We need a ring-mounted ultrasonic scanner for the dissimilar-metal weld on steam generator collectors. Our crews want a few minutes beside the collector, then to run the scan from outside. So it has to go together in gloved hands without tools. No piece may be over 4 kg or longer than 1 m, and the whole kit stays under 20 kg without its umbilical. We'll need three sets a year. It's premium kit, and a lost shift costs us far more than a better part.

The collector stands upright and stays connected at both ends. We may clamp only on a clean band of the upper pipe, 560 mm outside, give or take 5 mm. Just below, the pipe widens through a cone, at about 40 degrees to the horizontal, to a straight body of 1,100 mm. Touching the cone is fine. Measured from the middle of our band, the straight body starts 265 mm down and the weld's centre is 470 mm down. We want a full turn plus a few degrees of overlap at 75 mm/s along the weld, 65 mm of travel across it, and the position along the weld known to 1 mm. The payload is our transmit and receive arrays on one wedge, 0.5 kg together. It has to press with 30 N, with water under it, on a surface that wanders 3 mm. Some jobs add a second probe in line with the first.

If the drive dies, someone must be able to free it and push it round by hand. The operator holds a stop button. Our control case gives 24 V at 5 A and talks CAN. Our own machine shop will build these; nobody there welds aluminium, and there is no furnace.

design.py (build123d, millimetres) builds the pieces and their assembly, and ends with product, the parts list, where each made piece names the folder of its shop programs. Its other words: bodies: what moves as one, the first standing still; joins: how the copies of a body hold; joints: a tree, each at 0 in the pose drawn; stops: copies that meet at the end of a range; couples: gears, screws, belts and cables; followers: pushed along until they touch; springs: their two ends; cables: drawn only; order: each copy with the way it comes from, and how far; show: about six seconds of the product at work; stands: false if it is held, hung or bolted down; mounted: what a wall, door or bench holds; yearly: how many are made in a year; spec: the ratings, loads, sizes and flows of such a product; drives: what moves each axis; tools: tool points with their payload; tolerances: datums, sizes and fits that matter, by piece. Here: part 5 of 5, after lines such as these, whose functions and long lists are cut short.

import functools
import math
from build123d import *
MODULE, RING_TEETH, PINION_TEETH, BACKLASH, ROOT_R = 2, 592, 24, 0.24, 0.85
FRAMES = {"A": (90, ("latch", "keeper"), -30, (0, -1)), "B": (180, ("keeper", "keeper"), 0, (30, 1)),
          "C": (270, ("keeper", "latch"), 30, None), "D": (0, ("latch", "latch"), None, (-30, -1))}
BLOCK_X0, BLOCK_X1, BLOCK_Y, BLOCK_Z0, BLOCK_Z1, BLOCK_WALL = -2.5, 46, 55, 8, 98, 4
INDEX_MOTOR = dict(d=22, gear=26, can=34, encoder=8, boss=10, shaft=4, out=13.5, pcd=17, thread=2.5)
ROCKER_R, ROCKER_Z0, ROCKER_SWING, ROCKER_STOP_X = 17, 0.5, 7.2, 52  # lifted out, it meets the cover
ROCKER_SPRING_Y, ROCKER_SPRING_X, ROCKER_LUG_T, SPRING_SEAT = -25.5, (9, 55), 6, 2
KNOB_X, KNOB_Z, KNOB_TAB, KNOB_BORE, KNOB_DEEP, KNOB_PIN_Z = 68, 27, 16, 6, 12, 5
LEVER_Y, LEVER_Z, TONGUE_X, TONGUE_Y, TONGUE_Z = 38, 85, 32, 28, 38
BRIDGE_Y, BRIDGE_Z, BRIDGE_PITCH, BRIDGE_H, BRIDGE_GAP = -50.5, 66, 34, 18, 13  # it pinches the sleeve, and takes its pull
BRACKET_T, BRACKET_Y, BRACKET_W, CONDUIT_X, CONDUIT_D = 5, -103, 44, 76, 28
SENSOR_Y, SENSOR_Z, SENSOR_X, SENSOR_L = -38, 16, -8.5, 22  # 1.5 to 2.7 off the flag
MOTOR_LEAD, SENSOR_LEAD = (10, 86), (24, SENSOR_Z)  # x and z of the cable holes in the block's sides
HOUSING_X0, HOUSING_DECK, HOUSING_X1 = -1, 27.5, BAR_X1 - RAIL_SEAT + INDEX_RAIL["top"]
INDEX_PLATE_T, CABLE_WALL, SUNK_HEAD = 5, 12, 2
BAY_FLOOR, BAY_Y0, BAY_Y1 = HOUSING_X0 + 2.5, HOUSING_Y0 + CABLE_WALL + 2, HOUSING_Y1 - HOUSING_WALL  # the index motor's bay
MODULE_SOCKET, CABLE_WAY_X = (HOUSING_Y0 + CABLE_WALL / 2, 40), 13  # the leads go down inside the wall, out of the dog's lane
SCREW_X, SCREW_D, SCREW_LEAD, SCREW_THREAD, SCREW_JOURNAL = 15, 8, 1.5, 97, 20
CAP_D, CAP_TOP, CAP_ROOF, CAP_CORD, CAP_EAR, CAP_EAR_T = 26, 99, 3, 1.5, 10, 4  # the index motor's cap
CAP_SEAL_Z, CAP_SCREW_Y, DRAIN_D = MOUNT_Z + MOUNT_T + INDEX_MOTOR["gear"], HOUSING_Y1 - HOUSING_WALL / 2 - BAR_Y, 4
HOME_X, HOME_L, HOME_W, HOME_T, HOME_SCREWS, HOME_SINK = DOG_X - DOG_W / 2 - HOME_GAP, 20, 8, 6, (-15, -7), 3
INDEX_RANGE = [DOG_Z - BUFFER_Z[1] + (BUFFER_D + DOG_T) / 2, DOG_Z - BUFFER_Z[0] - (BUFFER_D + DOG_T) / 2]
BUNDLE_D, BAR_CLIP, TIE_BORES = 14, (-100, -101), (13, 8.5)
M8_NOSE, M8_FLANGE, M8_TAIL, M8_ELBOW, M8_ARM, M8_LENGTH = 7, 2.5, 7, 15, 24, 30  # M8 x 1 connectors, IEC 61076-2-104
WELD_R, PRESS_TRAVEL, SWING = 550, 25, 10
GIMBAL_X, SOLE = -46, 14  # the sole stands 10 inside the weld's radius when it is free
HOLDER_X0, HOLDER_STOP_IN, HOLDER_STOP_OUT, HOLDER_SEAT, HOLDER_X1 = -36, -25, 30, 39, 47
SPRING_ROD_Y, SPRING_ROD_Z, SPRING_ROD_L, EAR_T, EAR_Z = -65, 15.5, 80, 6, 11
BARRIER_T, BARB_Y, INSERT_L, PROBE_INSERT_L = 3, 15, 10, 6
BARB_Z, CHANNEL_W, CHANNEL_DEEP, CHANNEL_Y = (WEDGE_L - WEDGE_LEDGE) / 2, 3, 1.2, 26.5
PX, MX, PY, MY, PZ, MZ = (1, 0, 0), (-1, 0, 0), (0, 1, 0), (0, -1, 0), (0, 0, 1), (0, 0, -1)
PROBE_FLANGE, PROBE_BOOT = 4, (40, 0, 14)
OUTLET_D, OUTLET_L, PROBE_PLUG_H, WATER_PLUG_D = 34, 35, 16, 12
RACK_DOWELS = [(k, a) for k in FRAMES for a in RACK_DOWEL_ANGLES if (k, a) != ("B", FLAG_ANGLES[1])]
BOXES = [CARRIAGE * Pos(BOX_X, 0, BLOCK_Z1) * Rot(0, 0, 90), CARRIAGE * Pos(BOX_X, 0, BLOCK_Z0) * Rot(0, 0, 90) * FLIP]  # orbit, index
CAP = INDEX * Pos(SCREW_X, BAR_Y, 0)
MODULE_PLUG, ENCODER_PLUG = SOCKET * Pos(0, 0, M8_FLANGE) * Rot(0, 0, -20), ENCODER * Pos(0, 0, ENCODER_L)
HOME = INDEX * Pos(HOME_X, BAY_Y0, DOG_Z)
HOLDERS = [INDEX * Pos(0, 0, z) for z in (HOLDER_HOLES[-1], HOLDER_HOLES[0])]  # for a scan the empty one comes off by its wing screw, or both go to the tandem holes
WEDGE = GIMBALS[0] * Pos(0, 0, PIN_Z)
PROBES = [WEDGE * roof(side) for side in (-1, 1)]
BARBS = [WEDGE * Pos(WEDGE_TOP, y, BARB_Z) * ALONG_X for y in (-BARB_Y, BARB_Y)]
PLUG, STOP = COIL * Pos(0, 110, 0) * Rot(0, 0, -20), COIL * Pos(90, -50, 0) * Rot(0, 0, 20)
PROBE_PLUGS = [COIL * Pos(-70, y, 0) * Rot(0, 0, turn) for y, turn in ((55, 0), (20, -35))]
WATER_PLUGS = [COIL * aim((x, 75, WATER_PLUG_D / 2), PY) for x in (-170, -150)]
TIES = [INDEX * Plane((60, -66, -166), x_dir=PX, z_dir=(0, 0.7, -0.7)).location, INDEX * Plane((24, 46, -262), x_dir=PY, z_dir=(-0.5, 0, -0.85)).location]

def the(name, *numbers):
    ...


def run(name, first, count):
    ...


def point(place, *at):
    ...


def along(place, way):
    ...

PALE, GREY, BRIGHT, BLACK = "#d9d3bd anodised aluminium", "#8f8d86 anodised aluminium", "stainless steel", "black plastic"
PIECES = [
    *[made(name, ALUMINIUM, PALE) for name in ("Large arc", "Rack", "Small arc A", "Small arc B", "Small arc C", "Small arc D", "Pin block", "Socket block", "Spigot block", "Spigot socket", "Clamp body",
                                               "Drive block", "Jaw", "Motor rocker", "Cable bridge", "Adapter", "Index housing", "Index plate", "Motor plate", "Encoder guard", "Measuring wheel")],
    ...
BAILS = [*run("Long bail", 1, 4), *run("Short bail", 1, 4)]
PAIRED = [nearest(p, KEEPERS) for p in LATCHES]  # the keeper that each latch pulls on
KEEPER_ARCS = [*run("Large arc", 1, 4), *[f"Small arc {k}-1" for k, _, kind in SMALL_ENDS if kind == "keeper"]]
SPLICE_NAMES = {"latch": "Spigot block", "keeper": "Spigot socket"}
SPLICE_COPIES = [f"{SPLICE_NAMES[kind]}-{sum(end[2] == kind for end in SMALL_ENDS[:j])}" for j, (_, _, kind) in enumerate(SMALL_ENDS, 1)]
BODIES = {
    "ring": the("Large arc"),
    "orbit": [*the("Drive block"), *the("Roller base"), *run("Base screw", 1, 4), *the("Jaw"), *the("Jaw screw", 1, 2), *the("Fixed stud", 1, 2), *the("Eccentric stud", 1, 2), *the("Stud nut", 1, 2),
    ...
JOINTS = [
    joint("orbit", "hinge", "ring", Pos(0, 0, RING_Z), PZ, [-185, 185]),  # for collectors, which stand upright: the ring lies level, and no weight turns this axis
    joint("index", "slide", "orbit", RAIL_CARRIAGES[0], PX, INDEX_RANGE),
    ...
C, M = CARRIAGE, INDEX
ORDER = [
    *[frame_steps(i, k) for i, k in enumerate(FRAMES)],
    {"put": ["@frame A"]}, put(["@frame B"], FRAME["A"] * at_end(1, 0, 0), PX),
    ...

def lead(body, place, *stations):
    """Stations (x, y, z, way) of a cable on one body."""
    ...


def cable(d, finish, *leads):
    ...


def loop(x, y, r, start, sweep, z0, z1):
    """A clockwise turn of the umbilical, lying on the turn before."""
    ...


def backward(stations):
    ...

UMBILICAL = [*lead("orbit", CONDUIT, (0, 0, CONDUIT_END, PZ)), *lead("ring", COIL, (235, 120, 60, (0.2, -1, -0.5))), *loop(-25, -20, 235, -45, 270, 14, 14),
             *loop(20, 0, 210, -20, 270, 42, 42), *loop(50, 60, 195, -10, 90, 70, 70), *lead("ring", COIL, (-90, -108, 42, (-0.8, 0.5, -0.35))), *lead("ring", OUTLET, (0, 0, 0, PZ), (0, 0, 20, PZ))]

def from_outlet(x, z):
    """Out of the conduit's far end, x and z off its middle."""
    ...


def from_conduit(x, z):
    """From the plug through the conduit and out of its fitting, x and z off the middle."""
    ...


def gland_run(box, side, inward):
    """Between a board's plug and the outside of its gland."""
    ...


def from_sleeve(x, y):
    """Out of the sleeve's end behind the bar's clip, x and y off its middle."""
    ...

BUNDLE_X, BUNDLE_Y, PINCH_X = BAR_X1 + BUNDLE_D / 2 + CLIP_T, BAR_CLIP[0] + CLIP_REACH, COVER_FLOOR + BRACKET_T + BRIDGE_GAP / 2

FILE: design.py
SHEATH, BLUE = "black rubber", "#1d2a66 plastic"
SOCKET_LEAD = lead("orbit", M, (HOUSING_X1 + INDEX_PLATE_T - M8_TAIL, *MODULE_SOCKET, MX), (CABLE_WAY_X + 7, *MODULE_SOCKET, MX), (CABLE_WAY_X - 2, BAY_Y0 + 1, MODULE_SOCKET[1], (-0.3, 1, 0.1)))
# Supply: 24 V 5 A from the control case, through a two-channel stop relay (still to be added to the kit), the plug and the conduit; 5 V 0.5 A and 3.3 V 0.1 A are made on each board.
# Stop button: both NC contacts go by 4 m of blue 6 mm cable and the plug to that relay, which cuts the 24 V of both drives; each axis then homes again.
# Orbit motor (1.2 A, limited to 2 A) and its encoder: bridge and counter of the driver board; the blue cables bring 24 V and CAN, and go on to the motor.
# Index motor (0.6 A, limited to 1 A), its encoder and the home sensor (5 V 10 mA): the index board, by the black cables and the module's plug.
# Neither motor has a brake: the index screw locks itself, and the ring lies level.
# Zero sensor (24 V 10 mA) and measuring encoder (5 V 40 mA, on its own plug): 3 mm cables through the conduit and the plug; what reads them, a CAN module or inputs of the control case, is still open.
# The boards' plug housings are clipped on their crimped contacts once the cables are through the glands.
# Two probe cables and two water tubes run in the sleeve; the two-part conduit closes round it. They leave by the open outlet, and end in their own
# plugs for the ultrasonic instrument and the pump; the 24-pole plug carries only the 19 cores of drives, sensors and stop button.
CABLES = [
    cable(CONDUIT_D, BLACK, UMBILICAL),
    cable(6, BLUE, lead("ring", PLUG, (35, -40, 21.5, MY)), loop(90, -50, 80, 110, 2790, 50, 3), lead("ring", STOP, (-35, 64, 9, (1, 0.1, 0.1)), (0, 34, 13.5, MY))),
    cable(4, BLUE, from_conduit(5, 5.5), lead("orbit", C, (78, -78, 86, (-0.4, 0, 1)), (68, -76, 104, (-0.4, 0.3, 1))), gland_run(BOXES[0], -1, True)),
    cable(4, BLUE, gland_run(BOXES[0], 1, False), lead("orbit", C, (50, 76, 108, (-0.86, 0, -0.5)), (23, 76, 92.5, (-0.86, 0, -0.5)), (MOTOR_LEAD[0], BLOCK_Y + 8, MOTOR_LEAD[1], MY), (MOTOR_LEAD[0], 26, MOTOR_LEAD[1], MY)),
          lead("rocker", C, (MOTOR_LEAD[0], 10, MOTOR_LEAD[1], MY))),
    cable(4, SHEATH, from_conduit(5, -5.5), lead("orbit", C, (80, -79, 46, (0, -0.2, -1)), (70, -88, 12, (-0.25, 0, -1))), gland_run(BOXES[1], -1, True)),
    cable(4, SHEATH, gland_run(BOXES[1], 1, False), lead("orbit", MODULE_PLUG, (M8_ARM, 0, M8_ELBOW, MX))),
    cable(3, SHEATH, SOCKET_LEAD, lead("orbit", CAP, (-8.5, -18, 54, (0, 0.3, 1)), (-9, -15.6, 72, PZ), (-9.5, -15.8, CAP_TOP + 9, PZ), (-4.7, -7.9, CAP_TOP + 18.5, (0.5, 0.86, 0)), (0, 0, CAP_TOP + 9, MZ),
                                       (0, 0, CAP_SEAL_Z + INDEX_MOTOR["can"] + INDEX_MOTOR["encoder"], MZ))),
    cable(2, SHEATH, SOCKET_LEAD, lead("orbit", HOME, (-HOME_L - 6, HOME_T, -9, (-0.2, -0.2, 1)), (-HOME_L, HOME_T / 2, 0, PX))),
    cable(3, SHEATH, from_conduit(8, 0), lead("orbit", C, (88, -76, 52, (0, 0.3, -1)), (58, -76, 24, (-1, 0, -0.35)), (SENSOR_LEAD[0], -BLOCK_Y - 8, SENSOR_Z, PY), (SENSOR_LEAD[0], -47.5, SENSOR_Z, PY),
                                              (SENSOR_X + SENSOR_L, SENSOR_Y, SENSOR_Z, MX))),
    cable(3, SHEATH, from_conduit(-2, 8.5), lead("orbit", C, (PINCH_X, BRIDGE_Y, BRIDGE_Z + 9, (-0.15, 1, 0)), (58, LEVER_Y, BRIDGE_Z + 10, PY)),
          lead("orbit", M, (62, -100, 88, PY), (34, -50, 90, (-0.85, 0.45, -0.2))), lead("orbit", ENCODER_PLUG, (0, 0, M8_LENGTH, MZ))),

    cable(BUNDLE_D, SHEATH, backward(UMBILICAL),
          lead("orbit", C, (CONDUIT_X - 1.5, BRACKET_Y - 5, BRIDGE_Z, (-0.12, 1, 0)), (CONDUIT_X - 3.3, BRACKET_Y + 11, BRIDGE_Z, (-0.14, 1, 0)), (PINCH_X, BRIDGE_Y, BRIDGE_Z, (-0.14, 1, 0)), (59, LEVER_Y, BRIDGE_Z, PY)),
          # the service loop: 365 mm of sleeve from the cover to the clip, which stands 255 away at the end of the stroke
          lead("orbit", M, (66, -118, 72, (0.34, 0.94, 0)), (108, -60, 64, (0.7, 0.6, -0.35)), (138, -44, 8, (0.05, -0.05, -1))),
          lead("index", M, (100, -62, -40, (-0.85, -0.35, -0.4)), (BUNDLE_X, BUNDLE_Y, BAR_CLIP[1] + 6, (-0.2, 0, -1)), (BUNDLE_X, BUNDLE_Y, BAR_CLIP[1] - 9, MZ))),
    *[cable(4.5, SHEATH, from_sleeve(-2.5, y), lead("index", TIES[0], (-3, y * 0.8, 0, PZ)), lead("pitch", TIES[1], (y * 0.8, 0, 0, PZ)), lead("pitch", M, (-30, 22 + 5 * y, -308 + y, (-0.6, -1, 0))),
            lead("pitch", p, (*PROBE_BOOT, MX))) for p, y in zip(PROBES, (-3, 3))],
    *[cable(6, "clear", from_sleeve(2.5, y), lead("index", TIES[0], (2.5, y, 0, PZ)), lead("pitch", p, (0, 0, 18, MZ), (0, 0, 5, MZ))) for p, y in zip(BARBS, (-3, 3))],
    *[cable(4.5, SHEATH, from_outlet(3, z), lead("ring", p, (0, 0, PROBE_PLUG_H / 2, PX))) for p, z in zip(PROBE_PLUGS, (2.5, -2.5))],
    *[cable(6, "clear", from_outlet(-5, z), lead("ring", p, (0, 0, 0, PZ), (0, 0, 10, PZ))) for p, z in zip(WATER_PLUGS, (-3, 3))],
]

product = {
    "name": "Ring-mounted ultrasonic weld scanner", "yearly": 3,
    "pieces": {name: piece for entry in PIECES for name, piece in entry.items()},
    "bodies": BODIES, "joints": JOINTS,
    "joins": [
        *[[f"Boss dowel-{j}", f"Steadying boss-{(j + 1) // 2}", "press"] for j in range(1, 7)],
        *[[f"Splice dowel-{j + 1}", seat, "press"] for j in range(16) for seat in (f"Small arc {'ABCD'[j // 4]}-1", SPLICE_COPIES[j // 2])],
        *[[f"Rack dowel-{j}", f"Large arc-{'ABCD'.index(k) + 1}", "press"] for j, (k, _) in enumerate(RACK_DOWELS, 1)], ["Flag dowel-1", "Zero flag-1", "press"],
        *[[f"Joint dowel-{j}", f"Pin block-{(j + 1) // 2}", "press"] for j in range(1, 9)], *[[f"Block dowel-{j + 1}", f"Large arc-{j % 4 + 1}", "press"] for j in range(8)],
        *[[f"Spigot-{n}", f"Spigot block-{n}", "press"] for n in range(1, 5)], *[[f"Tongue dowel-{n}", "Drive block-1", "press"] for n in (1, 2)],
        *[[f"Arm dowel-{j}", f"Slider-{(j + 1) // 2}", "press"] for j in range(1, 5)],
        *[[f"Handle pin-{n}", screw, "press"] for n, screw in enumerate([*run("Clamp spindle", 1, 3), *run("Steadying spindle", 1, 3)], 1)],
        *[[f"{name}-{n}", f"Thrust piece-{n}", join] for name, join in (("Foot pin", "press"), ("Clamp pad", "glue")) for n in (1, 2, 3)],
        *[[f"Roller bearing outer-{j}", f"Guide roller-{(j + 1) // 2}", "press"] for j in range(1, 9)],
        *[[f"Pivot bush-{j}", seat, "press"] for j, seat in enumerate(("Motor rocker-1",) * 2 + ("Cross arm-1",) * 2 + ("Cross arm-2",) * 2, 1)],
        *[[f"Spring rod-{j}", f"Holder bracket-{(j + 1) // 2}", "press"] for j in range(1, 5)], *[[f"Pivot button-{j}", f"Fork arm-{j}", "press"] for j in range(1, 5)],
        *[[f"Roll pin-{n}", f"Yoke-{n}", "press"] for n in (1, 2)], *[[f"Pitch pin-{n}", f"Fork arm-{2 * n - 1}", "press"] for n in (1, 2)],
        *[[f"Latch grip-{n}", f"Latch lever-{n}", "press"] for n in range(1, 9)], ["Knob pin-1", "Knob stud-1", "press"], ["Lead liner-1", "Drive block-1", "press"],
        *[[copy, half, "glue"] for n, half in enumerate(("Wedge-1", "Receiving wedge-1"), 1) for copy in (*the("Acoustic barrier"), *the("Barb insert", n), *run("Probe insert", 4 * n - 3, 4))],  # epoxy
        ["Conduit end-1", "Conduit fitting-1", "press"],  # the fitting's claws snap into a rib
    ],
    "stops": [
        *[{"joint": "index", "at": at, "between": ["Stop dog-1", f"Buffer-{n}"]} for at, n in zip(INDEX_RANGE, (2, 1))],
        {"joint": "engaging knob", "at": 0, "between": ["Star knob-1", "Drive cover-1"]},
        *[{"joint": "rocker", "at": at, "between": ["Motor rocker-1", stop]} for at, stop in ((0, "Drive block-1"), (ROCKER_SWING, "Drive cover-1"))],
        *[{"joint": f"pressure {n}", "at": at, "between": [f"{name}-{n}", f"Holder bracket-{n}"]} for n in (1, 2) for at, name in ((0, "Slider"), (PRESS_TRAVEL, "Holder rail carriage"))],
        *[{"joint": f"roll {n}", "at": at, "between": [f"Roll pin-{n}", f"Cross arm-{n}"]} for n in (1, 2) for at in (-SWING, SWING)],
        *[{"joint": "pitch", "at": at, "between": ["Wedge-1", "Pitch pin-1"]} for at in (-SWING, SWING)],
    ],
    "couples": [
        {"follows": "pinion", "drive": "orbit", "ratio": RING_TEETH / PINION_TEETH, "between": ["Pinion-1", "Rack-1"]},  # it runs on all four racks in turn
        {"follows": "lead screw", "drive": "index", "ratio": 360 / SCREW_LEAD, "between": ["Lead screw-1", "Lead nut-1"]},
    ],
    "followers": [
        {"joint": "rocker", "between": ["Motor rocker-1", "Knob stud-1"], "toward": -1},
        *[{"joint": f"clamp foot {n}", "between": [f"Thrust piece-{n}", f"Clamp spindle-{n}"], "toward": -1} for n in (1, 2, 3)],
        *[{"joint": f"bail {n}", "between": [BAILS[n - 1], f"Keeper-{k + 1}", KEEPER_ARCS[k]], "toward": -1} for n, k in enumerate(PAIRED, 1)],
    ],
    "springs": [
        {"copy": "Rocker spring-1", "from": ["orbit", point(C, ROCKER_SPRING_X[1], ROCKER_SPRING_Y, KNOB_Z)], "to": ["rocker", point(C, ROCKER_SPRING_X[0], ROCKER_SPRING_Y, KNOB_Z)]},
        *[{"copy": f"Pressure spring-{2 * n - 1 + j}", "from": ["index", point(p, HOLDER_SEAT, SPRING_ROD_Y, z)], "to": [f"pressure {n}", point(p, HOLDER_STOP_IN + EAR_T, SPRING_ROD_Y, z)]}
          for n, p in enumerate(HOLDERS, 1) for j, z in enumerate((-SPRING_ROD_Z, SPRING_ROD_Z))],
    ],
    "drives": [  # 2.8 N m at the pinion is 117 N on the rack; 0.13 N m on the screw at 30% gives 160 N
        {"joint": "orbit", "by": ["Orbit gearmotor-1", "Orbit motor shaft-1"], "rated": 65, "peak": 100, "speed": 9, "brake": False},
        {"joint": "index", "by": ["Index gearmotor-1", "Index motor shaft-1"], "rated": 100, "peak": 160, "speed": 15, "brake": False}],
    "tools": [{"on": "Wedge-1", "at": point(WEDGE, -SOLE, 0, 0), "payload_kg": 0.5}],
    "tolerances": {"together": [[f"Small arc {k}", name] for k, (_, ends, _, _) in FRAMES.items() for kind, name in SPLICE_NAMES.items() if kind in ends]},  # each block stays with its arc
    "cables": CABLES,
    "order": ORDER,
    "show": [{"move": {"orbit": -90}, "seconds": 1.5}, {"move": {"index": 35}, "seconds": 0.5}, {"move": {"orbit": 40}, "seconds": 2}, {"move": {"index": 70}, "seconds": 0.5},
             {"move": {"orbit": -45}, "seconds": 1.5}, {"move": {"orbit": 0, "index": 0}, "seconds": 1}],
    "stands": False, "mounted": the("Clamp pad", 1, 2, 3),
    "spec": {"grams": 15500,
             "volts": 24, "watts": 45,
             "loads": [{"on": "Wedge-1", "newtons": 30, "way": along(M, PX), "at": point(WEDGE, -SOLE, 0, 0)}],
             "flows": [{"of": "water", "bar": 0.5, "in": point(p, 0, 0, 17), "out": point(WEDGE, CHANNEL_DEEP / 2 - SOLE, y, BARB_Z), "bore": 2} for p, y in zip(BARBS, (-BARB_Y, BARB_Y))]},
}
